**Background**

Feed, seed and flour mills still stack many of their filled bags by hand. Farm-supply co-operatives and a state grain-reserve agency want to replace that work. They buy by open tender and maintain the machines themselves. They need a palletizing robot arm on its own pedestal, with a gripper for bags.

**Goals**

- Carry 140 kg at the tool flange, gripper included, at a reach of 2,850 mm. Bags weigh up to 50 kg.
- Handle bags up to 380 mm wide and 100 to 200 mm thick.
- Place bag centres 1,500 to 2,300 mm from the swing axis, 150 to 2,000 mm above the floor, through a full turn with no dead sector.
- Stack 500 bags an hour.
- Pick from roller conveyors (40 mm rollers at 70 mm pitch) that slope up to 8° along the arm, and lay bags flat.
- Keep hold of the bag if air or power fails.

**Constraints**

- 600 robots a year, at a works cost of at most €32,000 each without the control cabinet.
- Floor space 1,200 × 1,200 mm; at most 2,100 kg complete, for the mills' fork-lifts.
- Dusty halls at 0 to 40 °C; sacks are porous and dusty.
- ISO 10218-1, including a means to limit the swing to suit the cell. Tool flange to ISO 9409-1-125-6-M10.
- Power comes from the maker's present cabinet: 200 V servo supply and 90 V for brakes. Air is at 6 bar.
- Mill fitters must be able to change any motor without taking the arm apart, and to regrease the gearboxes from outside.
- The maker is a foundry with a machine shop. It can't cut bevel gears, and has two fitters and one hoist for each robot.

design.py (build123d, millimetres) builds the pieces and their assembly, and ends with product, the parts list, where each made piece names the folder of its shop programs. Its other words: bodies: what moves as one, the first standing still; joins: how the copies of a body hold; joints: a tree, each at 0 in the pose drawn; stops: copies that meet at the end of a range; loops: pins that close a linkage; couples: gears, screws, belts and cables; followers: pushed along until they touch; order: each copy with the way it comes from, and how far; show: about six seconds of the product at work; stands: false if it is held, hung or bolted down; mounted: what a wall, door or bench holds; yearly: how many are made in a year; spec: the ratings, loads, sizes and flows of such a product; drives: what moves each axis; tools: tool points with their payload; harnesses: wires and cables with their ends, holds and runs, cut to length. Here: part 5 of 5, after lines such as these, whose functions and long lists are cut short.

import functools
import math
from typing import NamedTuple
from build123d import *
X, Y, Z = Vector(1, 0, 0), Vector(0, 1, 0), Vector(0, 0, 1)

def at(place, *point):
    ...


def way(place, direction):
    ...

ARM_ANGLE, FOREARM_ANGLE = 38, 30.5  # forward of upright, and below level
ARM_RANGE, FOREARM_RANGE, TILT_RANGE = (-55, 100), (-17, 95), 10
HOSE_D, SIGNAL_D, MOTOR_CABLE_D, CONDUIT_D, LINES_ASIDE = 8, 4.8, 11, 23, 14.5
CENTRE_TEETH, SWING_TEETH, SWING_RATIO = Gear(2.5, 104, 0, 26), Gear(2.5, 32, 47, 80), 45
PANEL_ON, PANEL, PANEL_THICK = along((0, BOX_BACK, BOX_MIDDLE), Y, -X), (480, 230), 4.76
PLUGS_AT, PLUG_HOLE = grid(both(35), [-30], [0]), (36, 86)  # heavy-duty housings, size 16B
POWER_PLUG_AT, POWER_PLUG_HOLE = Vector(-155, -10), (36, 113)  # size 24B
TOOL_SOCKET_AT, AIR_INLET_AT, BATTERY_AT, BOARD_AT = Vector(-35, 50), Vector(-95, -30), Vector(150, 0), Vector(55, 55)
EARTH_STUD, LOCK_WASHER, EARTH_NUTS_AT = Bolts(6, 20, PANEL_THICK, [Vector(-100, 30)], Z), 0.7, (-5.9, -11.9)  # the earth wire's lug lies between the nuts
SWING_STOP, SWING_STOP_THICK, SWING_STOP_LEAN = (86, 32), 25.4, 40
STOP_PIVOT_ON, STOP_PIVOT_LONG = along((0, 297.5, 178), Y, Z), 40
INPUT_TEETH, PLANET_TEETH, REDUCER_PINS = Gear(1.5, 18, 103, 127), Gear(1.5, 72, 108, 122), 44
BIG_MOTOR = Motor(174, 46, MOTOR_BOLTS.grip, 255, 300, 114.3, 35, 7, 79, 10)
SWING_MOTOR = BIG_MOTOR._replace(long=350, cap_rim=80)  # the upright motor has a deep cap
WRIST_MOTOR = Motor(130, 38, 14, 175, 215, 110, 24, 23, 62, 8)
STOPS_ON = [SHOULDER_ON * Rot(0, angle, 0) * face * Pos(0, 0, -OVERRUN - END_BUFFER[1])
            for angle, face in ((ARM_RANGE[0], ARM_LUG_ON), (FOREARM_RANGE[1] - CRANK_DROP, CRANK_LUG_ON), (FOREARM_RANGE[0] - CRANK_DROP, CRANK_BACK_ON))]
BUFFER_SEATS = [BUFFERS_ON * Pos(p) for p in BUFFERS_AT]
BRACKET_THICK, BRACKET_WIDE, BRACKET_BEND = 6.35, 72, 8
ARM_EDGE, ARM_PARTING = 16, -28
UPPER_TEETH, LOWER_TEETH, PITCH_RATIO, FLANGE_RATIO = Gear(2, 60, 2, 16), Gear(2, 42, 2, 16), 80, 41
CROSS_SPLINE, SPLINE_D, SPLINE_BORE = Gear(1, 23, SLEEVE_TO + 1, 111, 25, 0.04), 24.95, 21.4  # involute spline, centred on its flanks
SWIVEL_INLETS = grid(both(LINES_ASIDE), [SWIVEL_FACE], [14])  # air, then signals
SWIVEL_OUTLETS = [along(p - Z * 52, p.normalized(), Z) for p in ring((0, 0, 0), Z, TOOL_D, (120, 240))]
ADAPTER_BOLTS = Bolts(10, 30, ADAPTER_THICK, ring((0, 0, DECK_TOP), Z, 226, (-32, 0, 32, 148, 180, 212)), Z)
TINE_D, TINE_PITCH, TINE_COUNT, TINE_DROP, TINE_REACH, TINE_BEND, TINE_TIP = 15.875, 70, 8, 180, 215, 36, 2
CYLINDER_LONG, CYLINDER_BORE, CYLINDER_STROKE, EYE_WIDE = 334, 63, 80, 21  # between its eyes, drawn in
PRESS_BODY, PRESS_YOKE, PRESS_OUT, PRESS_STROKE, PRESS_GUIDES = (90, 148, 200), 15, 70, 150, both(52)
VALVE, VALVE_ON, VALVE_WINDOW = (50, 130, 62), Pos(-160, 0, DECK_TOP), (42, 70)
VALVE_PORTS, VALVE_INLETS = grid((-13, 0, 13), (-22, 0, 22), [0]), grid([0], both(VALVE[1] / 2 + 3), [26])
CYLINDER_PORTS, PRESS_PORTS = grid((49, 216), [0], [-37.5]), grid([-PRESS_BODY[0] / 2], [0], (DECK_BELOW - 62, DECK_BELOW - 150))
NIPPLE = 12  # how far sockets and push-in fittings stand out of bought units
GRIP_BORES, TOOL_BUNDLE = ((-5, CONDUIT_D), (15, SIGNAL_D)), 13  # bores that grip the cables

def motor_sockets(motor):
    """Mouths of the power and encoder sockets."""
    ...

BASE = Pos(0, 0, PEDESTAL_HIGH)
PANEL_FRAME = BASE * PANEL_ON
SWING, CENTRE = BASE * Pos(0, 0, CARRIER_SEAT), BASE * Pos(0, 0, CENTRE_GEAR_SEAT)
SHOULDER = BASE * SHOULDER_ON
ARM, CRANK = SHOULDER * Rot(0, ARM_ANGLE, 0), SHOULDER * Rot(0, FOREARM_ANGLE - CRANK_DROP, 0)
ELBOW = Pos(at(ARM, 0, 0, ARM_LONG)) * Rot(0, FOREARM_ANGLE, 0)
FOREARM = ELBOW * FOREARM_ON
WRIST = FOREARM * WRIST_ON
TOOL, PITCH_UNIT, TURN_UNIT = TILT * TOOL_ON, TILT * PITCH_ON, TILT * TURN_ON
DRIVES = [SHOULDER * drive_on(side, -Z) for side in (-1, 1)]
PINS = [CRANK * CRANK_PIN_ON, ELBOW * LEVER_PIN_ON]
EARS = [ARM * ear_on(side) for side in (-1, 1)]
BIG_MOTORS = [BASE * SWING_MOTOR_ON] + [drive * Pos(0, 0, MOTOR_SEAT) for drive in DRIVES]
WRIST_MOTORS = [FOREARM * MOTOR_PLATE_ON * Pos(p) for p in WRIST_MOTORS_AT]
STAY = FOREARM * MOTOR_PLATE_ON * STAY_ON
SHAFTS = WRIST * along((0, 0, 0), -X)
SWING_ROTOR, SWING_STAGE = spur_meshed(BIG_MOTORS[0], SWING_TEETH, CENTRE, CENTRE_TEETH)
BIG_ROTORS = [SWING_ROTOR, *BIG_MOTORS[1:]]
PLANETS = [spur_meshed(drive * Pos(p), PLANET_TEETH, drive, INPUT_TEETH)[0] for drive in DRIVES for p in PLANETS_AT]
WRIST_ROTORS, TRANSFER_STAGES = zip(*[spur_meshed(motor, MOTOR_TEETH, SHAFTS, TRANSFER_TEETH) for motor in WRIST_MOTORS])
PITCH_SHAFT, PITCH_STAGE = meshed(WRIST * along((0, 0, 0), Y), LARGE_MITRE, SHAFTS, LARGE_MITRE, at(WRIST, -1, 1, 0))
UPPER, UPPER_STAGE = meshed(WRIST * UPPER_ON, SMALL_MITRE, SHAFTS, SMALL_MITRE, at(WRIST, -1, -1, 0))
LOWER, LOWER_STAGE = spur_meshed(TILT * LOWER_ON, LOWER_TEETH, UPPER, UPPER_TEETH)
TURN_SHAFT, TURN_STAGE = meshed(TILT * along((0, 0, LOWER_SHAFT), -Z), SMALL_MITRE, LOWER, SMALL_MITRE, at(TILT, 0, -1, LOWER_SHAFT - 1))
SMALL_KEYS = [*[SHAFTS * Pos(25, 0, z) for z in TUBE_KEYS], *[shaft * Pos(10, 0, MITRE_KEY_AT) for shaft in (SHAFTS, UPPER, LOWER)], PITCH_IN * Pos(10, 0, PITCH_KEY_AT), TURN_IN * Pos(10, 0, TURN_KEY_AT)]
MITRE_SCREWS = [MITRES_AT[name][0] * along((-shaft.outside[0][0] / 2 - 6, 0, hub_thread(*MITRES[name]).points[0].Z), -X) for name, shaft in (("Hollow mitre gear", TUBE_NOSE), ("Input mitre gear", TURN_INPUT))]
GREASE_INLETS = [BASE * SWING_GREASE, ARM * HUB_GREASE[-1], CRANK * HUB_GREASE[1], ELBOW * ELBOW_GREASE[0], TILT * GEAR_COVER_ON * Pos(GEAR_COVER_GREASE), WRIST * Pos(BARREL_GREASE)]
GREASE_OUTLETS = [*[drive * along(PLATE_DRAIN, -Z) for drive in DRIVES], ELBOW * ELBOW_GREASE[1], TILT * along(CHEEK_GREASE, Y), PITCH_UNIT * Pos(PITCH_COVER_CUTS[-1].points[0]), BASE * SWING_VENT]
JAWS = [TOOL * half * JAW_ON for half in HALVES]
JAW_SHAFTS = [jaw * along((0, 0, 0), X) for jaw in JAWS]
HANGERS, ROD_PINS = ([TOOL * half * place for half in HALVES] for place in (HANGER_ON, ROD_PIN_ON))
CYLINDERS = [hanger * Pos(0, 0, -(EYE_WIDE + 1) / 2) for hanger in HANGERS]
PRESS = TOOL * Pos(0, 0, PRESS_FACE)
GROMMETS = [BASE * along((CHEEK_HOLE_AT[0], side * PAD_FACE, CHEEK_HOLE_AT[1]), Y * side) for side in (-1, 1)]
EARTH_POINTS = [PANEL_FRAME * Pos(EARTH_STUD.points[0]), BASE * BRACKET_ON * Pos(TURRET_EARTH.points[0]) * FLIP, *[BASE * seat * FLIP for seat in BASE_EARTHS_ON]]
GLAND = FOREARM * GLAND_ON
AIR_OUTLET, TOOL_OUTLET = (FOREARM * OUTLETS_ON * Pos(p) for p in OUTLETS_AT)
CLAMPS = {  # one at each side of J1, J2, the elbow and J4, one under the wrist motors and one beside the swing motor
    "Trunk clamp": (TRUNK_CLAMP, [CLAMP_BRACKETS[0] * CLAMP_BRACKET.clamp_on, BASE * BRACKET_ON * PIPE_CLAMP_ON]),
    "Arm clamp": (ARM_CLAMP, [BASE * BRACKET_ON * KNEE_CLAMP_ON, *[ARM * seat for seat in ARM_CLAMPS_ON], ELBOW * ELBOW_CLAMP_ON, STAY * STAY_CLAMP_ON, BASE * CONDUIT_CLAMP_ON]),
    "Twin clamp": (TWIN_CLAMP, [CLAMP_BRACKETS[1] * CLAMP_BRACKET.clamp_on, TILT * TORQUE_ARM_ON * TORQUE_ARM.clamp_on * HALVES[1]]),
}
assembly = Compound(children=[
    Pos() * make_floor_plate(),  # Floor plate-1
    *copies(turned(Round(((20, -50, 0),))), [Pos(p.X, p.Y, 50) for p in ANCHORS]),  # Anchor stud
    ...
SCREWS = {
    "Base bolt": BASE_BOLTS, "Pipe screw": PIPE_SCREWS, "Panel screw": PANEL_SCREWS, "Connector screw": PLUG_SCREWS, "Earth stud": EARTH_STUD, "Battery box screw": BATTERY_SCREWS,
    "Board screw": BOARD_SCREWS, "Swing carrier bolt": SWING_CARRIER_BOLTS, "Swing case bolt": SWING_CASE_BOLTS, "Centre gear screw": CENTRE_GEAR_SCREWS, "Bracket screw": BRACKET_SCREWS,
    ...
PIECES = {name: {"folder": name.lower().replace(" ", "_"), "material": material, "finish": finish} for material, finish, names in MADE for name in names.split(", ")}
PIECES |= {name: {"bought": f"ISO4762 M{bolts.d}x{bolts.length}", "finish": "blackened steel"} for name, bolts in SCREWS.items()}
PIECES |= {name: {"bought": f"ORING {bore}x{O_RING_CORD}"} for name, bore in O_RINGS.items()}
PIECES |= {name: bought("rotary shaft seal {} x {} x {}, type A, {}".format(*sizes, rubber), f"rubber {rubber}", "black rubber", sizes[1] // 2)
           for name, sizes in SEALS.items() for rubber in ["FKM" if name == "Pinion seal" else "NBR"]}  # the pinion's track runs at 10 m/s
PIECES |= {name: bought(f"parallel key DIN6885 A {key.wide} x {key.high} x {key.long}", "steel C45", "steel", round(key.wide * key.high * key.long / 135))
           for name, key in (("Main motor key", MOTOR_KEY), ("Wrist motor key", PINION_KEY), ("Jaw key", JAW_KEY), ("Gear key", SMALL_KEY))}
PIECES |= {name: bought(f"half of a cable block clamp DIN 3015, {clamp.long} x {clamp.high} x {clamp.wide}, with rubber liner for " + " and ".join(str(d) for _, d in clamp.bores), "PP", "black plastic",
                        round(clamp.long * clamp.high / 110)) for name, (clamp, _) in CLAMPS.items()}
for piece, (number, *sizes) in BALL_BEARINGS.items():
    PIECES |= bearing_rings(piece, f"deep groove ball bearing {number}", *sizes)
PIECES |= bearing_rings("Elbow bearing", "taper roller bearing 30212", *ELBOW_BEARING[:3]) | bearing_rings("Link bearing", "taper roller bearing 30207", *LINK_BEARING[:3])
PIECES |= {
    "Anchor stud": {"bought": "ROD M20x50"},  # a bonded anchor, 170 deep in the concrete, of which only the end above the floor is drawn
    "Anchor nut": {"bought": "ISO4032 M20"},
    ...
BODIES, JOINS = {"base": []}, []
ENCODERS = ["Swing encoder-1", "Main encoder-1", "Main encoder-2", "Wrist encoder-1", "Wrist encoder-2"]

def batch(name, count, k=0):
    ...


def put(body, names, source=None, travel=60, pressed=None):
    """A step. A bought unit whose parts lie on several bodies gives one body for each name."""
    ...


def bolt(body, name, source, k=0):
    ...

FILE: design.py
def put_aside(body, name, lift, asides):
    """Screws and washers that can't be dropped in from afar come from the side, one by one."""
    return [put(body, f"{name}-{n + 1}") | {"path": [list(lift), list(aside)]} for n, aside in enumerate(asides)]


def bolt_aside(body, name, source, asides):
    return put_aside(body, name, source * (SCREWS[name].length + 20), asides)


def round_neck(joint):
    """The washers and screws of a flange on the forearm."""
    asides = [way(FOREARM, Vector(0, p.Y, p.Z) * 2) for p in SCREWS[f"{joint} bolt"].points]
    return [*put_aside("forearm", f"{joint} washer", AHEAD * 20, asides), *bolt_aside("forearm", f"{joint} bolt", AHEAD, asides)]


def group(name, source, travel, *steps):
    return {"group": name, "steps": list(steps)}, {"put": ["@" + name], "from": list(source), "travel": travel}


def bearing(name, k, housing, shaft, source, travel=60):
    """A ball bearing; housing and shaft are each (body, the copy in which the ring is tight, or None)."""
    names = [f"{name} outer-{k}", f"{name} inner-{k}"]
    JOINS.extend([ring, seat, "press"] for ring, (_, seat) in zip(names, (housing, shaft)) if seat)
    return put((housing[0], shaft[0]), names, source, travel)


def gear_key(body, k):
    return put(body, f"Gear key-{k}", way(SMALL_KEYS[k - 1], X), 6)


def clip(body, name, shaft, source):
    JOINS.append([name, shaft, "snap"])
    return put(body, name, source, 130)


def nipple(body, k):
    return put(body, f"Grease nipple-{k}", way(GREASE_INLETS[k - 1], Z), 12)


def outlet(body, k):
    return put(body, f"Grease plug-{k}", way(GREASE_OUTLETS[k - 1], Z), 12)


def earth_stud(body, k):
    """The second nut comes off again to take the earth wire's lug"""
    head = way(EARTH_POINTS[k], Z)
    stud = bolt(body, "Earth stud", head, k) if k < 2 else put(body, f"Base earth stud-{k - 1}", -head, 25)
    return [stud, *[put(body, name, -head, 25) for name in (f"Earth lock washer-{k + 1}", *batch("Earth nut", 2, k))]]


def cable_clamp(body, name, k):
    """The lower half slides in under the harness, and the upper one closes on it."""
    seat = CLAMPS[name][1][k]
    return [*[put(body, half, way(seat, Z), 10) for half in batch(name, 2, k)], bolt(body, f"{name} screw", way(seat, Z), k)]


def main_motor(k):
    n, rotor, front = k + 1, f"J{k + 1} rotor", way(BIG_MOTORS[k], Z)
    pinion = [put(rotor, f"Input pinion-{k}", front, 90), put(rotor, f"Sealing washer-{k}", front), put(rotor, f"Draw bolt-{k}", front, 120)] if k else [put(rotor, "Swing pinion-1", front, 90), put(rotor, "End washer-1", front), bolt(rotor, "End screw", front)]
    return [*group(f"J{n} motor", -front, 200, put(("turret", "turret", rotor), [f"Main motor-{n}", ENCODERS[k], f"Main rotor-{n}"]), put("turret", f"Motor O-ring-{n}", front, 90),
                   put(rotor, f"Main motor key-{n}", way(BIG_ROTORS[k], X), 20), *pinion), bolt("turret", "Main motor bolt", -front, k)]


def shoulder_drive(k, link):
    n, out = k + 1, -way(DRIVES[k], Z)
    parts = put(("turret", link, *[f"J{k + 2} crankshaft {c}" for c in "ABC"]), [f"Reducer carrier-{n}", f"Reducer case-{n}", *batch("Reducer crankshaft", 3, k)])
    return [*group(f"J{k + 2} reducer", out, 160, parts, put(link, f"Case O-ring-{n}", -out), put("turret", f"Carrier O-ring-{n}", out)), bolt(link, "Case bolt", out, k),
            put("turret", f"Motor flange-{n}", out), bolt("turret", "Motor flange bolt", out, k), bolt("turret", "Carrier bolt", out, k),
            put("turret", f"Pinion seal-{n}", out, pressed=f"Motor flange-{n}"), outlet("turret", n), *main_motor(n)]


def elbow_pivot(k):
    n, out = k + 1, way(EARS[k], Z)
    return [put("lower arm", f"Elbow seal-{n}", out, pressed="Lower arm-1"),
            *group(f"elbow stub {n}", out, 110, put("forearm", f"Elbow stub-{n}"), put("forearm", f"Elbow bearing inner-{n}", out, pressed=f"Elbow stub-{n}")),
            bolt("forearm", "Stub bolt", out, k), put("lower arm", f"Elbow bearing outer-{n}", out),
            put("lower arm", f"Elbow shim-{n}", out), put("lower arm", f"Elbow cap-{n}", out), bolt("lower arm", "Elbow cap screw", out, k)]


def link_eye(k, body):
    steps = []
    for n, out in ((2 * k + 1, -Y), (2 * k + 2, Y)):
        steps += [put("rear link", f"Link bearing outer-{n}", out, pressed="Rear link-1"), put(body, f"Link bearing inner-{n}", out), put("rear link", f"Link seal-{n}", out, pressed="Rear link-1")]
    return [*steps[:3], put(body, f"Cone spacer-{k + 1}", Y), put(body, f"Cone shim-{k + 1}", Y), *steps[3:], put(body, f"Pin collar-{k + 1}", -Y)]


def link_pin(k, body):
    return [put(body, f"Link pin-{k + 1}", Y, 125), put(body, f"End washer-{k + 2}", -Y, 10), bolt(body, "End screw", -Y, k + 1)]


def wrist_motor(k):
    n, rotor = k + 1, f"J{k + 4} rotor"
    return [*group(f"J{k + 4} motor", -AHEAD, 100, put(("forearm", "forearm", rotor), [f"Wrist motor-{n}", f"Wrist encoder-{n}", f"Wrist rotor-{n}"]), put("forearm", f"Wrist O-ring-{n}", AHEAD, 90),
                   put(rotor, f"Wrist motor key-{n}", way(WRIST_ROTORS[k], X), 20), put(rotor, f"Motor pinion-{n}", AHEAD),
                   put(rotor, f"Pinion washer-{n}", AHEAD), put(rotor, f"Pinion screw-{n}", AHEAD)), bolt("forearm", "Wrist motor bolt", -AHEAD, k)]


def cartridge(k, link, sleeve, body, *seal):
    """A cross shaft with its mitre gear and two bearings, in their sleeve."""
    shaft = f"Cross shaft-{k + 1}"
    return [*group(body + " cartridge", -Y, 120, put(link, sleeve), *seal, bearing("Cross bearing", 2 * k + 1, (link, None), (body, shaft), Y), bearing("Cross bearing", 2 * k + 2, (link, None), (body, shaft), -Y),
                   put(body, f"Shim-{2 * k + 2}", -Y), put(body, shaft, -Y, 100), put(body, f"Shim-{2 * k + 1}", Y), gear_key(body, 4 + k), put(body, f"Small mitre gear-{k + 2}", Y, pressed=shaft)),
            bolt(link, "Sleeve screw", -Y, k)]


def long_shaft(body, tube, end):
    """A tube with a turned end welded into each mouth."""
    JOINS.extend([f"{end} {part}-1", tube, "weld"] for part in ("nose", "tail"))
    return put(body, tube), put(body, f"{end} nose-1", AHEAD), put(body, f"{end} tail-1", -AHEAD)


def inner_bearing(name, k, seat, source):
    return bearing(name, k, ("drive tube", None), ("drive shaft", seat), source, 130)


def jaw(k):
    n, body, axis, out = k + 1, "jaw " + "AB"[k], way(JAWS[k], X), way(JAWS[k], Y)
    arms = batch("Swing arm", 2, k)
    JOINS.extend([arm, f"Jaw shaft-{n}", "clamp"] for arm in arms)
    return group(body, -Z, 120, put(body, f"Jaw shaft-{n}"), *[put(("flange", body), [f"Pillow block-{2 * k + j}", f"Pillow block insert-{2 * k + j}"], side, 170) for j, side in ((1, -axis), (2, axis))],
                 put(body, batch("Insert set screw", 2, k), -Z), put(body, f"Jaw lever-{n}", axis, 110),
                 *[step for key, arm, side in zip(batch("Jaw key", 2, k), arms, (axis, -axis)) for step in (put(body, key, out, 10), put(body, arm, side, 110))],
                 put(body, batch("Clamp screw", 2, k), -Z), put(body, f"Top bar-{n}", out), bolt(body, "Top bar screw", out, k))


def fork(k):
    body, out = "jaw " + "AB"[k], way(JAWS[k], Y)
    return [*group("fork " + "AB"[k], out, 260, put(body, f"Tine bar-{k + 1}"), put(body, batch("Tine", TINE_COUNT, k), -Z, 90), bolt(body, "Tine screw", out, k)),
            bolt(body, "Tine bar screw", out, k)]


def jaw_cylinder(k):
    inboard, side = -way(JAWS[k], X), "AB"[k]
    return [put((f"cylinder {side}", f"rod {side}"), [f"Jaw cylinder-{k + 1}", f"Jaw cylinder rod-{k + 1}"], -Z, 80),
            *[put(body, f"{name}-{n}", inboard, 46) for body, n in (("flange", k + 1), (f"jaw {side}", k + 3)) for name in ("Pivot washer", "Shoulder screw")]]


AHEAD = way(FOREARM, X)
ORDER = [
    put("base", "Floor plate-1"), put("base", batch("Side rail", 4), Z), put("base", batch("Corner rail", 4), Z, 120), put("base", batch("Post", 8), Z),
    put("base", batch("Side rail", 4, 1), Z), put("base", batch("Corner rail", 4, 1), Z, 120), put("base", "Top plate-1", Z),
    put("base", batch("Anchor stud", 8), Z), put("base", batch("Anchor nut", 8), Z),
    put("base", batch("Base dowel", 2), Z, pressed="Top plate-1"), put("base", "Glide sheet-1", Z), bolt("base", "Glide sheet screw", Z),
    *group("base", Z, 60, put("base", "Base-1"), put("base", "Pipe O-ring-1", Z), put("base", "Cable pipe-1", Z), bolt("base", "Pipe screw", Z), put("base", "Drain plug-1", X),
           put("swing stop", "Swing stop-1", Z, 90), put("swing stop", "Stop pivot-1", Y, 230), *[step for k in (2, 3, 4) for step in earth_stud("base", k)]),
    bolt("base", "Base bolt", Z),
    *group("swing reducer", Z, 240,
           put(("base", "turret", "centre gear"), ["Swing reducer carrier-1", "Swing reducer case-1", "Swing reducer input-1"]), put("turret", "Swing case O-ring-1", Z), put("base", "Swing carrier O-ring-1", -Z),
           put("centre gear", "Centre gear-1", Z), bolt("centre gear", "Centre gear screw", Z), bearing("Centre bearing", 1, ("turret", None), ("centre gear", "Centre gear-1"), Z)),
    bolt("base", "Swing carrier bolt", Z),
    *group("turret", Z, 220, put("turret", "Turret-1"), put("turret", "Swing dog-1", -Z), bolt("turret", "Dog bolt", Z), put("turret", "Zero pin-1", -Z, pressed="Turret-1"), nipple("turret", 1), outlet("turret", 6),
           *[put("turret", f"{name}-{n}", way(seat, Z)) for name, seats in (("Buffer", BUFFER_SEATS), ("End buffer", STOPS_ON)) for n, seat in enumerate(seats, 1)]),
    bolt("turret", "Swing case bolt", Z), put("turret", "Pipe seal-1", Z, pressed="Turret-1"),
    *group("cable bracket", Z, 60, put("turret", "Cable bracket-1"), *earth_stud("turret", 1)), bolt("turret", "Bracket screw", Z),
    *group("lower arm", way(ARM, Z), 520,
           put("lower arm", "Lower arm-1"), nipple("lower arm", 2), bearing("Crank bearing", 1, ("lower arm", None), ("crank", "Crank-1"), Y),
           put("lower arm", "Bearing retainer-1", Y), bolt("lower arm", "Retainer screw", Y), *group("crank", Y, 150, put("crank", "Crank-1"), nipple("crank", 3))),
    *shoulder_drive(0, "lower arm"), *shoulder_drive(1, "crank"),
    *group("elbow housing", way(ARM, Z), 220, put("forearm", "Elbow housing-1"), *[put("forearm", [f"Dowel-{k + 1}", f"Diamond pin-{k + 4}"], out, pressed="Elbow housing-1") for k, out in enumerate((AHEAD, -AHEAD))], nipple("forearm", 4), outlet("forearm", 3)),
    *elbow_pivot(0), *elbow_pivot(1),
    *group("rear link", -way(CRANK, X), 200, put("rear link", "Rear link-1"), *link_eye(0, "crank"), *link_eye(1, "forearm")), *link_pin(0, "crank"), *link_pin(1, "forearm"),
    *group("forearm", AHEAD, 160,
           put("forearm", "Forearm-1"), put("forearm", ["Dowel-4", "Diamond pin-7"], AHEAD, pressed="Forearm-1"), put("forearm", "Cable gland-1", -AHEAD), put("forearm", ["Air inlet-2", "Tool socket-2"], Y),
           put("forearm", "Shaft guard-1", AHEAD, 1500), put("forearm", "Hump cover-1", way(FOREARM, Z)), bolt("forearm", "Hump cover screw", way(FOREARM, Z))),
    *round_neck("Forearm"),
    *group("drive shafts", AHEAD, 1700, *long_shaft("drive tube", "Drive tube-1", "Tube"),
           *group("neck sleeve", AHEAD, 150, put("forearm", "Neck sleeve-1"), put("forearm", "Tube seal-1", AHEAD, pressed="Neck sleeve-1"), put("forearm", "Neck O-ring-1", AHEAD)),
           bearing("Neck bearing", 1, ("forearm", None), ("drive tube", "Tube nose-1"), AHEAD),
           *group("inner shaft", AHEAD, 1750, *long_shaft("drive shaft", "Drive shaft-1", "Shaft"), inner_bearing("Shaft bearing", 1, "Shaft nose-1", AHEAD), clip("drive shaft", "Shaft circlip-1", "Shaft nose-1", AHEAD)),
           put("drive tube", "Shaft seal-1", AHEAD, pressed="Tube nose-1"), inner_bearing("Mitre bearing", 1, "Shaft nose-1", AHEAD),
           inner_bearing("Shaft bearing", 2, "Shaft tail-1", -AHEAD), put("drive shaft", "Bearing spacer-1", -AHEAD, 130), inner_bearing("Shaft bearing", 3, "Shaft tail-1", -AHEAD),
           put("drive tube", "Shaft seal-2", -AHEAD, pressed="Tube tail-1"), clip("drive shaft", "Shaft circlip-2", "Shaft tail-1", -AHEAD),
           put("drive shaft", "Shim-5", AHEAD), put("drive shaft", "Shim-6", AHEAD), gear_key("drive shaft", 3),
           gear_key("drive tube", 1), put("drive tube", "Hollow mitre gear-1", AHEAD), put("drive tube", "Mitre set screw-1", way(MITRE_SCREWS[0], Z), 15),
           put("drive shaft", "Small mitre gear-1", AHEAD, pressed="Shaft nose-1")),
    put("forearm", "Tube seal-2", -AHEAD, 100, pressed="Elbow housing-1"), bearing("Tube bearing", 1, ("forearm", None), ("drive tube", "Tube tail-1"), -AHEAD, 90),  # the tube's nose is still free to be backed
    put("forearm", "Wrist housing-1", AHEAD, 180), *round_neck("Wrist"),
    gear_key("drive tube", 2), put("drive tube", "Tube gear-1", -AHEAD), clip("drive tube", "Tube circlip-1", "Tube tail-1", -AHEAD),
    put("drive shaft", "Shaft gear-1", -AHEAD), clip("drive shaft", "Shaft circlip-3", "Shaft tail-1", -AHEAD),
    put("forearm", "Wrist motor plate-1", -AHEAD), bolt("forearm", "Motor plate screw", -AHEAD), *wrist_motor(0), *wrist_motor(1),
    put("forearm", "Harness stay-1", -AHEAD), bolt("forearm", "Stay screw", way(STAY, Z)),
    *group("tilting housing", -Z, 220,
           put("wrist", "Tilting housing-1"), *cartridge(1, "wrist", "Lower sleeve-1", "lower shaft"), put("lower shaft", "Lower gear-1", -Y), clip("lower shaft", "Shaft circlip-4", "Cross shaft-2", -Y),
           *group("J5 reducer", -Z, 70, put(("wrist", "flange", "J5 input"), ["Flange reducer case-1", "Flange reducer output-1", "Flange reducer input-1"]), put("wrist", "Wrist O-ring-3", Z),
                  gear_key("J5 input", 7), put("J5 input", "Input mitre gear-1", Z), put("J5 input", "Mitre set screw-2", way(MITRE_SCREWS[1], Z), 15)),
           bolt("wrist", "Flange reducer bolt", -Z),
           *group("tool flange", -Z, 60, put("flange", "Tool flange-1"), put("flange", "Diamond pin-3", Z, pressed="Tool flange-1")), bolt("flange", "Tool flange screw", -Z)),
    *group("J4 reducer", Y, 110, put(("forearm", "wrist", "J4 input"), ["Pitch reducer carrier-1", "Pitch reducer case-1", "Pitch reducer input-1"]), put("forearm", "Wrist O-ring-4", -Y),
           gear_key("J4 input", 6), put("J4 input", "Large mitre gear-1", -Y, pressed="Pitch reducer input-1")),
    bolt("forearm", "Pitch carrier bolt", Y), bolt("wrist", "Pitch case bolt", Y), put("wrist", "Pitch cover-1", Y), bolt("wrist", "Pitch cover screw", Y),
    *cartridge(0, "forearm", "Upper sleeve-1", "upper shaft", put("forearm", "Sleeve O-ring-1", Y)),
    put("wrist", "Cheek seal-1", -Y, pressed="Tilting housing-1"), bearing("Cheek bearing", 1, ("wrist", None), ("forearm", "Upper sleeve-1"), -Y),
    put("upper gear", "Upper gear-1", -Y), bearing("Cover bearing", 1, ("wrist", None), ("upper gear", "Upper gear-1"), -Y),
    put("wrist", "Gear cover-1", -Y), bolt("wrist", "Gear cover screw", -Y), nipple("wrist", 5), outlet("wrist", 4), nipple("forearm", 6), outlet("wrist", 5),
    put("turret", "Cable grip-1", -Y, 40, pressed="Turret-1"), put("turret", "Cable grip-2", Y, 40, pressed="Turret-1"),
    {"group": "base clamp", "steps": [put("base", "Clamp bracket-1"), *cable_clamp("base", "Trunk clamp", 0)]}, {"put": ["@base clamp"], "path": [[0, 170, 0], [0, 0, 30], [0, 200, 0]]}, bolt("base", "Clamp bracket screw", Y),
    *cable_clamp("turret", "Trunk clamp", 1), *[step for k, body in enumerate(("turret", "lower arm", "lower arm", "forearm", "forearm", "turret")) for step in cable_clamp(body, "Arm clamp", k)],
    *main_motor(0),
    *group("connector plate", Y, 60,
           put("base", "Connector plate-1"), put("base", batch("Standoff", 4), Y, pressed="Connector plate-1"), put("base", "Battery board-1", -Y), bolt("base", "Board screw", -Y),
           put("base", [*batch("Panel connector", 2), "Power connector-1", "Tool socket-1", "Air inlet-1", "Battery box-1"], Y), bolt("base", "Connector screw", Y), bolt("base", "Battery box screw", Y),
           *earth_stud("base", 0)),
    bolt("base", "Panel screw", Y),
    *group("feed-through", -Z, 40,
           put("flange", "Adapter plate-1"), put("flange", "Diamond pin-2", Z, pressed="Adapter plate-1"),
           put(("flange", "wrist"), ["Feed-through rotor-1", "Feed-through stator-1"], Z), put("flange", "Diamond pin-1", Z, pressed="Feed-through rotor-1")),
    bolt("flange", "Tool bolt", -Z), put("wrist", "Torque arm-1", Y), bolt("wrist", "Torque arm screw", Y),
    put("forearm", "Clamp bracket-2", Y), bolt("forearm", "Clamp bracket screw", Y, 1), *cable_clamp("forearm", "Twin clamp", 0), *cable_clamp("wrist", "Twin clamp", 1),

    *group("gripper", -Z, 100,
           put("flange", "Gripper deck-1"), put("flange", ["Dowel-3", "Diamond pin-6"], Z, pressed="Gripper deck-1"),
           put("flange", batch("Hanger", 2), -Z), bolt("flange", "Hanger screw", Z), bolt("flange", "Hanger screw", Z, 1), put("flange", "Valve block-1", Z), bolt("flange", "Valve screw", Z),
           *jaw(0), *jaw(1), put("flange", batch("Pillow block washer", 8), -Z, 35), bolt("flange", "Pillow block bolt", -Z), *jaw_cylinder(0), *jaw_cylinder(1),
           put(("flange", "press pad"), ["Press cylinder-1", "Press cylinder rod-1"], -Z), bolt("flange", "Press cylinder screw", -Z),
           put("press pad", "Press block-1", -Z), put("press pad", "Press pad-1", -Z), bolt("press pad", "Pad screw", -Z), *fork(0), *fork(1),
           *[step for k, out in enumerate((Y, -Y)) for step in (put("flange", f"Side plate-{k + 1}", out), bolt("flange", "Side plate screw", out, k))]),
    *put_aside("flange", "Adapter bolt", Z * 130, [Y * math.copysign(400, p.Y) for p in ADAPTER_BOLTS.points]),
]
# Lip seals are drawn at the size of their bores, and are 0.3 over it
# Screws are of class 12.9, and are tightened to torque with medium threadlocker; where a head bears straight on aluminium, to half of that torque.
# Gear cover, pitch cover and wrist motor plate go on with anaerobic flange sealant; the shaft guard is bonded with retaining compound.
JOINS += [["Shaft guard-1", "Forearm-1", "glue"]]
# The pedestal is MIG welded: posts and mitres are bevelled and welded through, the plates with 6 mm fillets.
JOINS += [[f"Corner rail-{first + n}", f"Side rail-{first + (n + step) % 4}", "weld"] for first in (1, 5) for n in range(4) for step in (0, 1)]
JOINS += [[rail, plate_name, "weld"] for k, plate_name in enumerate(("Floor plate-1", "Top plate-1")) for rail in batch("Side rail", 4, k) + batch("Corner rail", 4, k)]
JOINS += [[f"Post-{n + 1}", f"Side rail-{n // 2 + first}", "weld"] for n in range(8) for first in (1, 5)]


# ======== Motion ========
def hinge(name, on, moves, place, axis=Z, **more):
    return {"name": name, "type": "hinge", "on": on, "moves": moves or name, "at": list(place.position), "axis": list(way(place, axis))} | more


def couple(follows, drive, ratio, follower, driver, unit=False):
    return {"follows": follows, "drive": drive, "ratio": ratio, "between": [follower, driver]} | ({"unit": True} if unit else {})


JOINTS = [
    hinge("J1", "base", "turret", BASE, range=[-180, 180]),
    hinge("J2", "turret", "lower arm", SHOULDER, Y, range=[a - ARM_ANGLE for a in ARM_RANGE]),
    hinge("J3", "turret", "crank", SHOULDER, Y, range=[a - FOREARM_ANGLE for a in FOREARM_RANGE]),
    hinge("elbow", "lower arm", "forearm", ELBOW, Y),  # the controller also limits J2 against J3, to 35 to 150 degrees between the two arms
    hinge("link pivot", "crank", "rear link", PINS[0]),
    hinge("J4", "forearm", "wrist", WRIST, Y, range=[FOREARM_ANGLE - FOREARM_RANGE[1] - TILT_RANGE, FOREARM_ANGLE - FOREARM_RANGE[0] + TILT_RANGE]),  # the controller keeps it within 10 degrees of level
    hinge("J5", "wrist", "flange", TOOL, range=[-360, 360], after={"J2": 0, "J3": 0, "J4": 0}),  # it turns in any pose, while the other drives hold theirs
    hinge("centre gear", "turret", None, CENTRE),
    hinge("swing stop", "base", None, BASE * STOP_PIVOT_ON, range=[-2 * SWING_STOP_LEAN, 0]),
    *[hinge(f"J{k + 1} rotor", "turret", None, place) for k, place in enumerate(BIG_MOTORS)],
    *[hinge(f"J{k // 3 + 2} crankshaft {'ABC'[k % 3]}", "turret", None, place) for k, place in enumerate(PLANETS)],
    *[hinge(f"J{k + 4} rotor", "forearm", None, place) for k, place in enumerate(WRIST_MOTORS)],
    hinge("drive tube", "forearm", None, SHAFTS), hinge("drive shaft", "forearm", None, SHAFTS), hinge("J4 input", "forearm", None, PITCH_SHAFT),
    hinge("upper shaft", "forearm", None, UPPER), hinge("upper gear", "wrist", None, UPPER), hinge("lower shaft", "wrist", None, LOWER), hinge("J5 input", "wrist", None, TURN_SHAFT),
    *[joint for k, side in enumerate("AB") for joint in (
        hinge(f"jaw {side}", "flange", None, JAW_SHAFTS[k]), hinge(f"cylinder {side}", "flange", None, CYLINDERS[k]),
        hinge(f"open {side}", f"cylinder {side}", f"rod {side}", CYLINDERS[k], X, type="slide", range=[0, CYLINDER_STROKE]))],
    hinge("press", "flange", "press pad", PRESS, -Z, type="slide", range=[-PRESS_OUT, PRESS_STROKE - PRESS_OUT]),
]
COUPLES = [
    couple("centre gear", "J1", -SWING_RATIO, "Swing reducer input-1", "Swing reducer carrier-1", True), couple("J1 rotor", "centre gear", SWING_STAGE, "Swing pinion-1", "Centre gear-1"),
    *[c for k, axis in enumerate(("J2", "J3")) for c in (
        couple(f"{axis} crankshaft A", axis, REDUCER_PINS * (1 - 2 * k), f"Reducer crankshaft-{3 * k + 1}", f"Reducer case-{k + 1}", True),
        couple(f"{axis} rotor", f"{axis} crankshaft A", -PLANET_TEETH.teeth / INPUT_TEETH.teeth, f"Input pinion-{k + 1}", f"Reducer crankshaft-{3 * k + 1}"),
        *[couple(f"{axis} crankshaft {name}", f"{axis} rotor", -INPUT_TEETH.teeth / PLANET_TEETH.teeth, f"Reducer crankshaft-{3 * k + n}", f"Input pinion-{k + 1}") for n, name in ((2, "B"), (3, "C"))])],
    couple("J4 input", "J4", -PITCH_RATIO, "Pitch reducer input-1", "Pitch reducer case-1", True), couple("drive tube", "J4 input", 1 / PITCH_STAGE, "Hollow mitre gear-1", "Large mitre gear-1"),
    couple("J4 rotor", "drive tube", TRANSFER_STAGES[0], "Motor pinion-1", "Tube gear-1"),
    couple("J5 input", "J5", -FLANGE_RATIO, "Flange reducer input-1", "Flange reducer output-1", True), couple("lower shaft", "J5 input", 1 / TURN_STAGE, "Small mitre gear-3", "Input mitre gear-1"),
    couple("upper gear", "lower shaft", 1 / LOWER_STAGE, "Upper gear-1", "Lower gear-1"), couple("drive shaft", "upper shaft", 1 / UPPER_STAGE, "Small mitre gear-1", "Small mitre gear-2"),
    couple("J5 rotor", "drive shaft", TRANSFER_STAGES[1], "Motor pinion-2", "Shaft gear-1"),
]


def pose(swing, arm, forearm, turn_by, seconds):
    """A move of the palletizing cycle; J4 keeps the flange facing down."""
    return {"move": {"J1": swing, "J2": arm, "J3": forearm, "J4": -forearm, "J5": turn_by}, "seconds": seconds}


# The controller stands in a cabinet of its own, with the breaker, a fuse for each rail and the motors' overload guard. Its two-channel stop circuit,
# which the cell's fence opens too, takes the power off the amplifier and lets all five brakes close.
#   3 x 200 V, servo amplifier, axes 1 to 3, 42 A rated, 103 A peak   Power connector-1   16 mm2 cores, covered   main motors
#   3 x 200 V, servo amplifier, axes 4 and 5, 11 A rated, 27 A peak   Panel connector-1   2.5 mm2 servo cables    wrist motors
#   90 V DC, the amplifier's brake output, 0.4 A each                 Panel connector-1   0.5 mm2, with the same  five spring brakes
#   5 V DC, servo card, 0.3 A each, and a serial pair                 Panel connector-2   three screened pairs    five encoders
#   6 V DC, battery box, through the battery board, 0.3 mA each       Panel connector-2   one pair of the same    the encoders' turn counters
#   24 V DC, tool I/O, 0.7 A, and a bus pair                          Tool socket-1       three screened pairs    feed-through, valve terminal, three position switches
#   Air, 6 bar                                                        Air inlet-1         PU hose 8               feed-through, valve terminal, three cylinders
# The main motors' cores are fine-stranded and lie loose in a closed sleeve, so that they bear the swing's twist; on the turret they run in conduits, which the plugs' backshells grip and seal.
# The supply's earth ends on a stud of its own in the base. A strap bonds the connector plate to a second stud, and the screens, which have their own contacts at both ends, go to a third.
# The pedestal is bonded by the bare machined faces under the base's eight bolts.
MOTOR_CORES = (("U", "brown"), ("V", "black"), ("W", "grey"), ("PE", "green-yellow"))
BRAKE_CORES = (("BK+", "red"), ("BK-", "blue"))
SIGNAL_CABLE = {"kind": "3x2x0.25 screened robot cable", "d": SIGNAL_D}
MOTOR_CABLE = {"kind": "4x2.5 screened robot cable with brake pair, PUR, 600 V", "d": MOTOR_CABLE_D}
ENCODER_CORES = (("5V", "red", 0.3), ("0V", "blue", 0.3), ("SD+", "white", 0.02), ("SD-", "brown", 0.02), ("VBAT", "orange", 0.01), ("BAT0V", "black", 0.01))
TOOL_CORES = [[net, str(pin), str(pin), colour, amps] for pin, (net, colour, amps) in enumerate(
    (("24V", "brown", 0.2), ("0V tool", "blue", 0.2), ("24V valves", "red", 0.5), ("0V valves", "black", 0.5), ("BUS+", "white", 0.02), ("BUS-", "grey", 0.02)), 1)]


def end(copy, by, frame, point, out, **ways):
    return {"on": copy, "by": by, "at": list(at(frame, point)), "out": list(way(frame, out))} | {name: list(way(frame, direction)) for name, direction in ways.items()}


def hold(frame, point, direction, **by):
    return by | {"at": list(at(frame, point)), "along": list(way(frame, direction))}


def clamped(name, k, bore=0):
    clamp, seats = CLAMPS[name]
    return hold(seats[k], (clamp.bores[bore][0], 0, clamp.high / 2), Y, by=f"{name}-{2 * k + 2}", after=f"{name}-{2 * k + 2}")


def led(frame, *points):
    return [list(at(frame, p)) for p in points]


def hose(d, bore, start, finish):
    return {"kind": f"black PU hose {d}x{bore}", "d": d, "from": start, "to": finish}


def tool_cable(start, finish):
    return SIGNAL_CABLE | {"from": start, "to": finish, "cores": [*TOOL_CORES, ["PE", "8", "8", "screen", 0]]}


def jumper(name, start, finish, via, cable):
    return {"name": name, "ends": {"a": start, "b": finish}, "runs": [["a", *via, "b"]], "cables": [cable]}


def motor_wires(k):
    """The phases, earth and brake leads of a main motor."""
    axis = f"J{k + 1}"
    return [*[[net if net == "PE" else f"{axis} {net}", f"power.{4 * k + pin}", f"{axis} motor.{pin}", f"16 mm2 PTFE flex {colour}", 42 * (net != "PE")] for pin, (net, colour) in enumerate(MOTOR_CORES, 1)],
            *[[f"{axis} {net}", f"auxiliary.{2 * k + pin}", f"{axis} motor.{4 + pin}", f"0.5 mm2 PTFE flex {colour}", 0.4] for pin, (net, colour) in enumerate(BRAKE_CORES, 1)]]


def motor_cable(k):
    """The same for a wrist motor, in one jacket; the plugs' shells take its screen."""
    axis = f"J{k + 1}"
    cores = [*[[net if net == "PE" else f"{axis} {net}", str(4 * k - 2 + pin), str(pin), colour, 11 * (net != "PE")] for pin, (net, colour) in enumerate(MOTOR_CORES, 1)],
             *[[f"{axis} {net}", str(2 * k + pin), str(4 + pin), f"{colour} 0.5 mm2", 0.4] for pin, (net, colour) in enumerate(BRAKE_CORES, 1)]]
    return MOTOR_CABLE | {"from": "auxiliary", "to": f"{axis} motor", "cores": cores}


def encoder_cable(k):
    cores = [[net if "BAT" in net else f"J{k + 1} {net}", str(6 * k + pin), str(pin), colour, load] for pin, (net, colour, load) in enumerate(ENCODER_CORES, 1)]
    return SIGNAL_CABLE | {"from": "signals", "to": f"J{k + 1} encoder", "cores": [*cores, ["PE", str(41 + k), "8", "screen", 0]]}


def motor_ends(k):
    name, n, motor, frame = ("Main", k + 1, BIG_MOTOR if k else SWING_MOTOR, BIG_MOTORS[k]) if k < 3 else ("Wrist", k - 2, WRIST_MOTOR, WRIST_MOTORS[k - 3])
    power, signals = motor_sockets(motor)
    leaving, marked = Z if k < 3 else -Z, {"keyed": "marked, and cut to reach its own motor only"}
    return {f"J{k + 1} motor": end(f"{name} motor-{n}", "M40 6" if k < 3 else "M17 6", frame, power, X, exit=leaving) | marked | {"fitted_in_place": k in (1, 2)},  # crimp contacts pass the cheeks' holes
            f"J{k + 1} encoder": end(ENCODERS[k], "M12 8", frame, signals, X, **({} if k < 3 else {"exit": leaving})) | marked}


def links(out, other):
    """One side of the couplings under the wrist motors, at which the forearm's tool lines part from the arm's."""
    return {name: {"by": by, "body": "forearm", "at": list(at(ELBOW, -280, -110, z)), "out": list(way(ELBOW, out)), "mates": f"{other}.{name}"} for name, by, z in (("air link", "fitting", 0), ("signal link", "M12 8", 24))}


VALVE_FRAME = TOOL * VALVE_ON
MAIN_HARNESS = {
    "name": "Arm",
    "after": "Cable grip-2",
    "ends": {
        **{name: end("Connector plate-1", "heavy-duty 46", PANEL_FRAME, p + Z * (PANEL_THICK - NIPPLE), -Z) | {"drawn": f"Panel connector-{n}", "amps": 16, "mm2": 4, "keyed": "coding pins", "fitted_in_place": True}
           for n, (name, p) in enumerate(zip(("auxiliary", "signals"), PLUGS_AT), 1)},
        "power": end("Connector plate-1", "heavy-duty 13", PANEL_FRAME, POWER_PLUG_AT + Z * (PANEL_THICK - NIPPLE), -Z) | {"drawn": "Power connector-1", "amps": 70, "mm2": 25, "fitted_in_place": True},
        "tool": end("Connector plate-1", "M12 8", PANEL_FRAME, TOOL_SOCKET_AT + Z * (PANEL_THICK - 9), -Z) | {"drawn": "Tool socket-1"},
        "air": end("Air inlet-1", "fitting", PANEL_FRAME, AIR_INLET_AT + Z * (PANEL_THICK - 9), -Z),
        **{name: end(copy, "ring M6", stud, Z * EARTH_NUTS_AT[0], out, row=-Z) for name, copy, stud, out in zip(
            ("plate earth", "turret earth", "base earth", "strap", "screens"), batch("Earth stud", 2) + batch("Base earth stud", 3), EARTH_POINTS, (Y, Y, X, -Y, -Y))},
        "battery": {"board": "Battery board-1", "ref": "J2"},
        **{name: plug for k in range(5) for name, plug in motor_ends(k).items()},
        **links(X, "Forearm"),
    },
    "holds": {
        "base": clamped("Trunk clamp", 0), "pipe": clamped("Trunk clamp", 1),
        **{name: clamped("Arm clamp", k) for k, name in enumerate(("knee", "arm 1", "arm 2", "elbow", "motors", "table"))},
        **{f"{name} {n}": hold(frame, (x, 0, -18), Z, by=f"Cable grip-{n}") for n, frame in enumerate(GROMMETS, 1) for name, (x, _) in zip(("conduit", "cheek"), GRIP_BORES)},
    },
    "runs": [
        *[{"via": [name, long, "base"], "cover": "sleeve"} for name, long in (("power", 310), ("auxiliary", 230), ("signals", 250), ("battery", 310))],
        ["tool", 290, "base"], ["air", 285, "base"], ["power", 220, "base earth"], ["plate earth", 340, "base"], ["strap", 180, "base"], {"via": ["screens", 180, "base"], "cover": "sleeve"},
        {"via": ["base", 1340, *led(BASE, (80, 150, 55), (195, 30, 35), (150, -150, 25), (0, -200, 25), (-50, -90, 35), (0, 0, 140), (0, 0, 300)), "pipe"], "cover": "sleeve"},  # a coil round the axis takes up the swing
        {"via": ["pipe", 160, "knee", 425, *led(SHOULDER, (-10, ARM_PARTING, 10)), "arm 1", 680, *led(ARM, (80, 0, 550)), "arm 2", 435, *led(ARM, (50, 20, 1010)), *led(ELBOW, (-20, 20, -20)), "elbow", 215, "motors"], "cover": "sleeve"},
        ["pipe", 230, *led(BASE, (10, -55, 510), (55, -60, 470)), "turret earth"],
        {"via": ["pipe", 275, *led(BASE, (-22, 28, 510), (-62, 58, 525)), "table", 300, "J1 motor"], "cover": "conduit 17"},
        ["pipe", 795, *led(BASE, (-40, 40, 520), (-100, 85, 445), (-260, 60, 430), (-330, -50, 540), (-335, -69, 680)), "J1 encoder"],
        *[run for n, side, long in ((1, -1, 430), (2, 1, 490)) for run in (
            {"via": ["pipe", long, *led(BASE, (25, side * 50, 530), (110, side * 55, 490), (145, side * 120, 462)), f"conduit {n}", 290, f"J{n + 1} motor"], "cover": "conduit 17"},
            ["pipe", 395, *led(BASE, (25, side * 48, 505), (110, side * 55, 465), (150, side * 130, 445)), f"cheek {n}", 420, *led(BASE, (200, side * 455, 470)), f"J{n + 1} encoder"])],
        *[["motors", long, *led(ELBOW, (x, y, 130)), f"J{n} {name}"] for n, y in ((4, 45), (5, -45)) for name, long, x in (("motor", 420, -470), ("encoder", 320, -440))],
        ["elbow", 225, "air link"], ["elbow", 195, "signal link"],
    ],
    "wires": [["PE", "power.13", "base earth.1", "16 mm2 PTFE flex green-yellow"], ["PE", "strap.1", "plate earth.1", "16 mm2 PTFE flex green-yellow"], ["PE", "auxiliary.46", "turret earth.1", "4 mm2 flex green-yellow"],
              *[["PE", pin, "screens.1", "AWG24 green-yellow"] for pin in (*[f"signals.{41 + k}" for k in range(5)], "tool.8")], *[wire for k in range(3) for wire in motor_wires(k)],
              *[[net, f"battery.{2 * k + j}", f"signals.{6 * k + 4 + j}", f"AWG24 {colour}", 0.01] for k in range(5) for j, (net, colour, _) in enumerate(ENCODER_CORES[4:], 1)]],
    "cables": [motor_cable(3), motor_cable(4), *[encoder_cable(k) for k in range(5)], tool_cable("tool", "signal link"), hose(HOSE_D, 5.5, "air", "air link")],
}
# Laid on the bench, through the hand hole and the open ends, before the shaft guard goes in.
FOREARM_HARNESS = {
    "name": "Forearm",
    "after": "Tool socket-2",
    "ends": {**{name: link | {"after": "Cable grip-2", "fitted_in_place": True} for name, link in links(-X, "Arm").items()},
             "air": end("Air inlet-2", "fitting", AIR_OUTLET, Z * -9, -Z), "tool": end("Forearm-1", "M12 8", TOOL_OUTLET, Z * -9, -Z) | {"drawn": "Tool socket-2"}},
    "holds": {"gland": hold(GLAND, Z * 8, Z, by="Cable gland-1"), "stay": hold(STAY, (80, -22, BRACKET_THICK + 6.5), X, tie="Harness stay-1", after="Stay screw-2")},
    "runs": [*[[name, long, *led(ELBOW, (-380, -70, z)), "stay"] for name, long, z in (("air link", 310, 0), ("signal link", 260, 28))],
             {"via": ["stay", 315, *led(ELBOW, (-80, -24, 28), (-10, -12, 62)), "gland"], "cover": "ties"},
             *[["gland", long, *led(FOREARM, (400, -12, -44), (650, -33, -31), (900, -45, 0), (1100, -20, 42), (1270, -26, 75)), name] for name, long in (("air", 1390), ("tool", 1410))]],
    "cables": [tool_cable("signal link", "tool"), hose(HOSE_D, 5.5, "air link", "air")],
}


def cylinder_lines(k, name, copy, frame, ports, out, *ways):
    """Two hoses and the switch's lead, from one valve to its cylinder."""
    lines = []
    for j, (use, point, via) in enumerate(zip(("out", "switch", "in"), (ports[0] + out * NIPPLE, (ports[0] + ports[1]) / 2 + out * 4, ports[1] + out * NIPPLE), ways)):
        lead = {"kind": "3x0.14 cable", "d": 3.2, "from": "a", "to": "b", "amps": 0.02}
        lines.append(jumper(f"{name} {use}", end("Valve block-1", "M8 3" if j == 1 else "fitting", VALVE_FRAME, VALVE_PORTS[3 * j + k], -Z), end(copy, "lead" if j == 1 else "fitting", frame, point, out),
                            [via[0], *led(TOOL, *via[1:])], lead if j == 1 else hose(6, 4, "a", "b")))
    return lines


def wrist_line(name, k, start, lengths, cable):
    """From the hump to the feed-through; between its two clamps it loops round the pitch axis."""
    first, loop, last = lengths
    via = [first, "forearm", loop, *led(WRIST, (-210, 300, 60), (-40, 330, -110)), "wrist", last]
    return jumper(name, start, end("Feed-through stator-1", start["by"], TOOL, SWIVEL_INLETS[k] + Y * NIPPLE, Y), via, cable) | {
        "after": "Clamp bracket screw-4", "holds": {side: clamped("Twin clamp", n, k) for n, side in enumerate(("forearm", "wrist"))}}


HARNESSES = [
    MAIN_HARNESS,
    FOREARM_HARNESS,
    wrist_line("Wrist air", 0, end("Air inlet-2", "fitting", AIR_OUTLET, Z * 24, Z), (81, 600, 87), hose(HOSE_D, 5.5, "a", "b")),
    wrist_line("Wrist signals", 1, end("Tool socket-2", "M12 8", TOOL_OUTLET, Z * 16, Z), (48, 575, 46), tool_cable("a", "b")),
    {"name": "Battery lead", "after": "Battery box screw-1", "ends": {"cells": end("Battery box-1", "lead", PANEL_FRAME, BATTERY_AT + Z * (PANEL_THICK - 6), -Z), "board": {"board": "Battery board-1", "ref": "J1"}},
     "runs": [{"via": ["cells", 125, "board"], "cover": "twisted"}], "wires": [["CELLS", "cells.1", "board.1", "AWG22 red", 0.05], ["BAT0V", "cells.2", "board.2", "AWG22 black", 0.05]]},
    *[jumper(name, end("Feed-through rotor-1", by, TOOL * port, Z * NIPPLE, Z), end("Valve block-1", by, VALVE_FRAME, p, Y * side), [long, *led(TOOL, (-115, side * aside, -58))], cable)
      for name, by, port, p, side, long, aside, cable in zip(("Valve air", "Valve signals"), ("fitting", "M12 8"), SWIVEL_OUTLETS, VALVE_INLETS[::-1], (1, -1), (220, 170), (150, 175), (hose(HOSE_D, 5.5, "a", "b"), tool_cable("a", "b")))],
    *cylinder_lines(0, "Jaw A", "Jaw cylinder-1", CYLINDERS[0], CYLINDER_PORTS, -Z, [435, (-130, -24, -168), (-80, -70, -205), (-20, -140, -250)], [380, (-125, -24, -158), (-72, -70, -190), (0, -110, -240)], [425, (-110, -24, -146), (-62, -75, -170), (0, -92, -210), (58, -75, -250)]),
    *cylinder_lines(1, "Press", "Press cylinder-1", TOOL, PRESS_PORTS[::-1], -X, [220, (-140, 0, -165), (-105, 0, -205)], [160, (-125, 0, -155), (-88, 0, -190)], [140]),
    *cylinder_lines(2, "Jaw B", "Jaw cylinder-2", CYLINDERS[1], CYLINDER_PORTS, -Z, [350, (-130, 24, -168), (-72, 70, -205), (-55, 125, -255)], [240, (-125, 24, -160), (-72, 60, -225)], [275, (-110, 26, -160), (-62, 40, -220)]),
]

product = {
    "name": "Five-axis palletizing robot, 140 kg, on a pedestal, with bag gripper",
    "yearly": 600,
    "pieces": PIECES,
    "bodies": BODIES,
    "joins": JOINS,
    "joints": JOINTS,
    "loops": [{"between": ["rear link", "forearm"], "at": list(PINS[1].position), "axis": list(Y)},
              {"between": ["upper shaft", "upper gear"], "at": list(at(UPPER, CROSS_SPLINE.radius, 0, CROSS_SPLINE.z0 + 8)), "axis": list(Y)},  # no pin but the spline that makes gear and shaft one body, where J4 adds to the J5 motor's turn
              *[{"between": [f"rod {side}", f"jaw {side}"], "at": list(at(pin, 0, 0, -EYE_WIDE / 2)), "axis": list(X)} for side, pin in zip("AB", ROD_PINS)]],
    "couples": COUPLES,
    "followers": [{"joint": "swing stop", "between": ["Swing stop-1", "Swing dog-1"], "toward": 1}],  # its weight keeps it against the dog; past upright it drops on the other horn
    "stops": [{"joint": "swing stop", "at": angle, "between": ["Swing stop-1", "Base-1"]} for angle in (-2 * SWING_STOP_LEAN, 0)],
    # Motor torque x ratio x 0.8, or the reducer's rating where that is lower. Ratios: 146.25, 176, 176, 153.3 and 55.
    # The 140 kg include the gripper. Within the controller's limits, weight and payload ask at most 4,770 N m of J2 and 3,750 N m of J3.
    # The speeds are each axis's highest, J3's by the servo amplifier's cap, for its end buffers' sake; the controller lowers them by the payload's mass and centre, to keep J4 within its rating.
    # Each jaw is held shut by 230 N m, against 190 N m from a 50 kg bag in the fastest swing, and by its end lock when the air fails.
    "drives": [
        {"joint": "J1", "by": ["Main motor-1", "Main rotor-1"], "rated": 4200, "peak": 10000, "speed": 140, "brake": True},
        {"joint": "J2", "by": ["Main motor-2", "Main rotor-2"], "rated": 4900, "peak": 12000, "speed": 115, "brake": True},
        {"joint": "J3", "by": ["Main motor-3", "Main rotor-3"], "rated": 4900, "peak": 12000, "speed": 90, "brake": True},
        {"joint": "J4", "by": ["Wrist motor-1", "Wrist rotor-1"], "rated": 600, "peak": 1500, "speed": 135, "brake": True},
        {"joint": "J5", "by": ["Wrist motor-2", "Wrist rotor-2"], "rated": 400, "peak": 1000, "speed": 420, "brake": True, "with": "J4"},
        *[{"joint": f"open {side}", "by": [f"Jaw cylinder-{n}", f"Jaw cylinder rod-{n}"], "rated": 1170, "peak": 1680, "speed": 200} for n, side in ((1, "A"), (2, "B"))],
        {"joint": "press", "by": ["Press cylinder-1", "Press cylinder rod-1"], "rated": 820, "peak": 1178, "speed": 400},
    ],
    "tools": [{"on": "Tool flange-1", "at": list(TOOL.position), "payload_kg": 140}],
    "harnesses": HARNESSES,
    "order": ORDER,
    "show": [
        {"move": {"open A": CYLINDER_STROKE, "open B": CYLINDER_STROKE, "press": -PRESS_OUT}, "seconds": 0.5},
        pose(0, -22, -18, 0, 0.8), pose(-85, -22, -5, 85, 1), pose(-85, 4, 24, 85, 0.8),
        {"move": {"open A": 0, "open B": 0, "press": 0}, "seconds": 0.5},
        pose(-85, -28, -12, 85, 0.8), pose(0, -15, -20, 0, 1), pose(0, 0, 0, 0, 0.8),
    ],
    "stands": False,
    "mounted": ["Floor plate-1", *batch("Anchor stud", 8)],
    "spec": {"grams": 1720000, "mates": [["Tool flange-1", "PCD 125"]]},
}
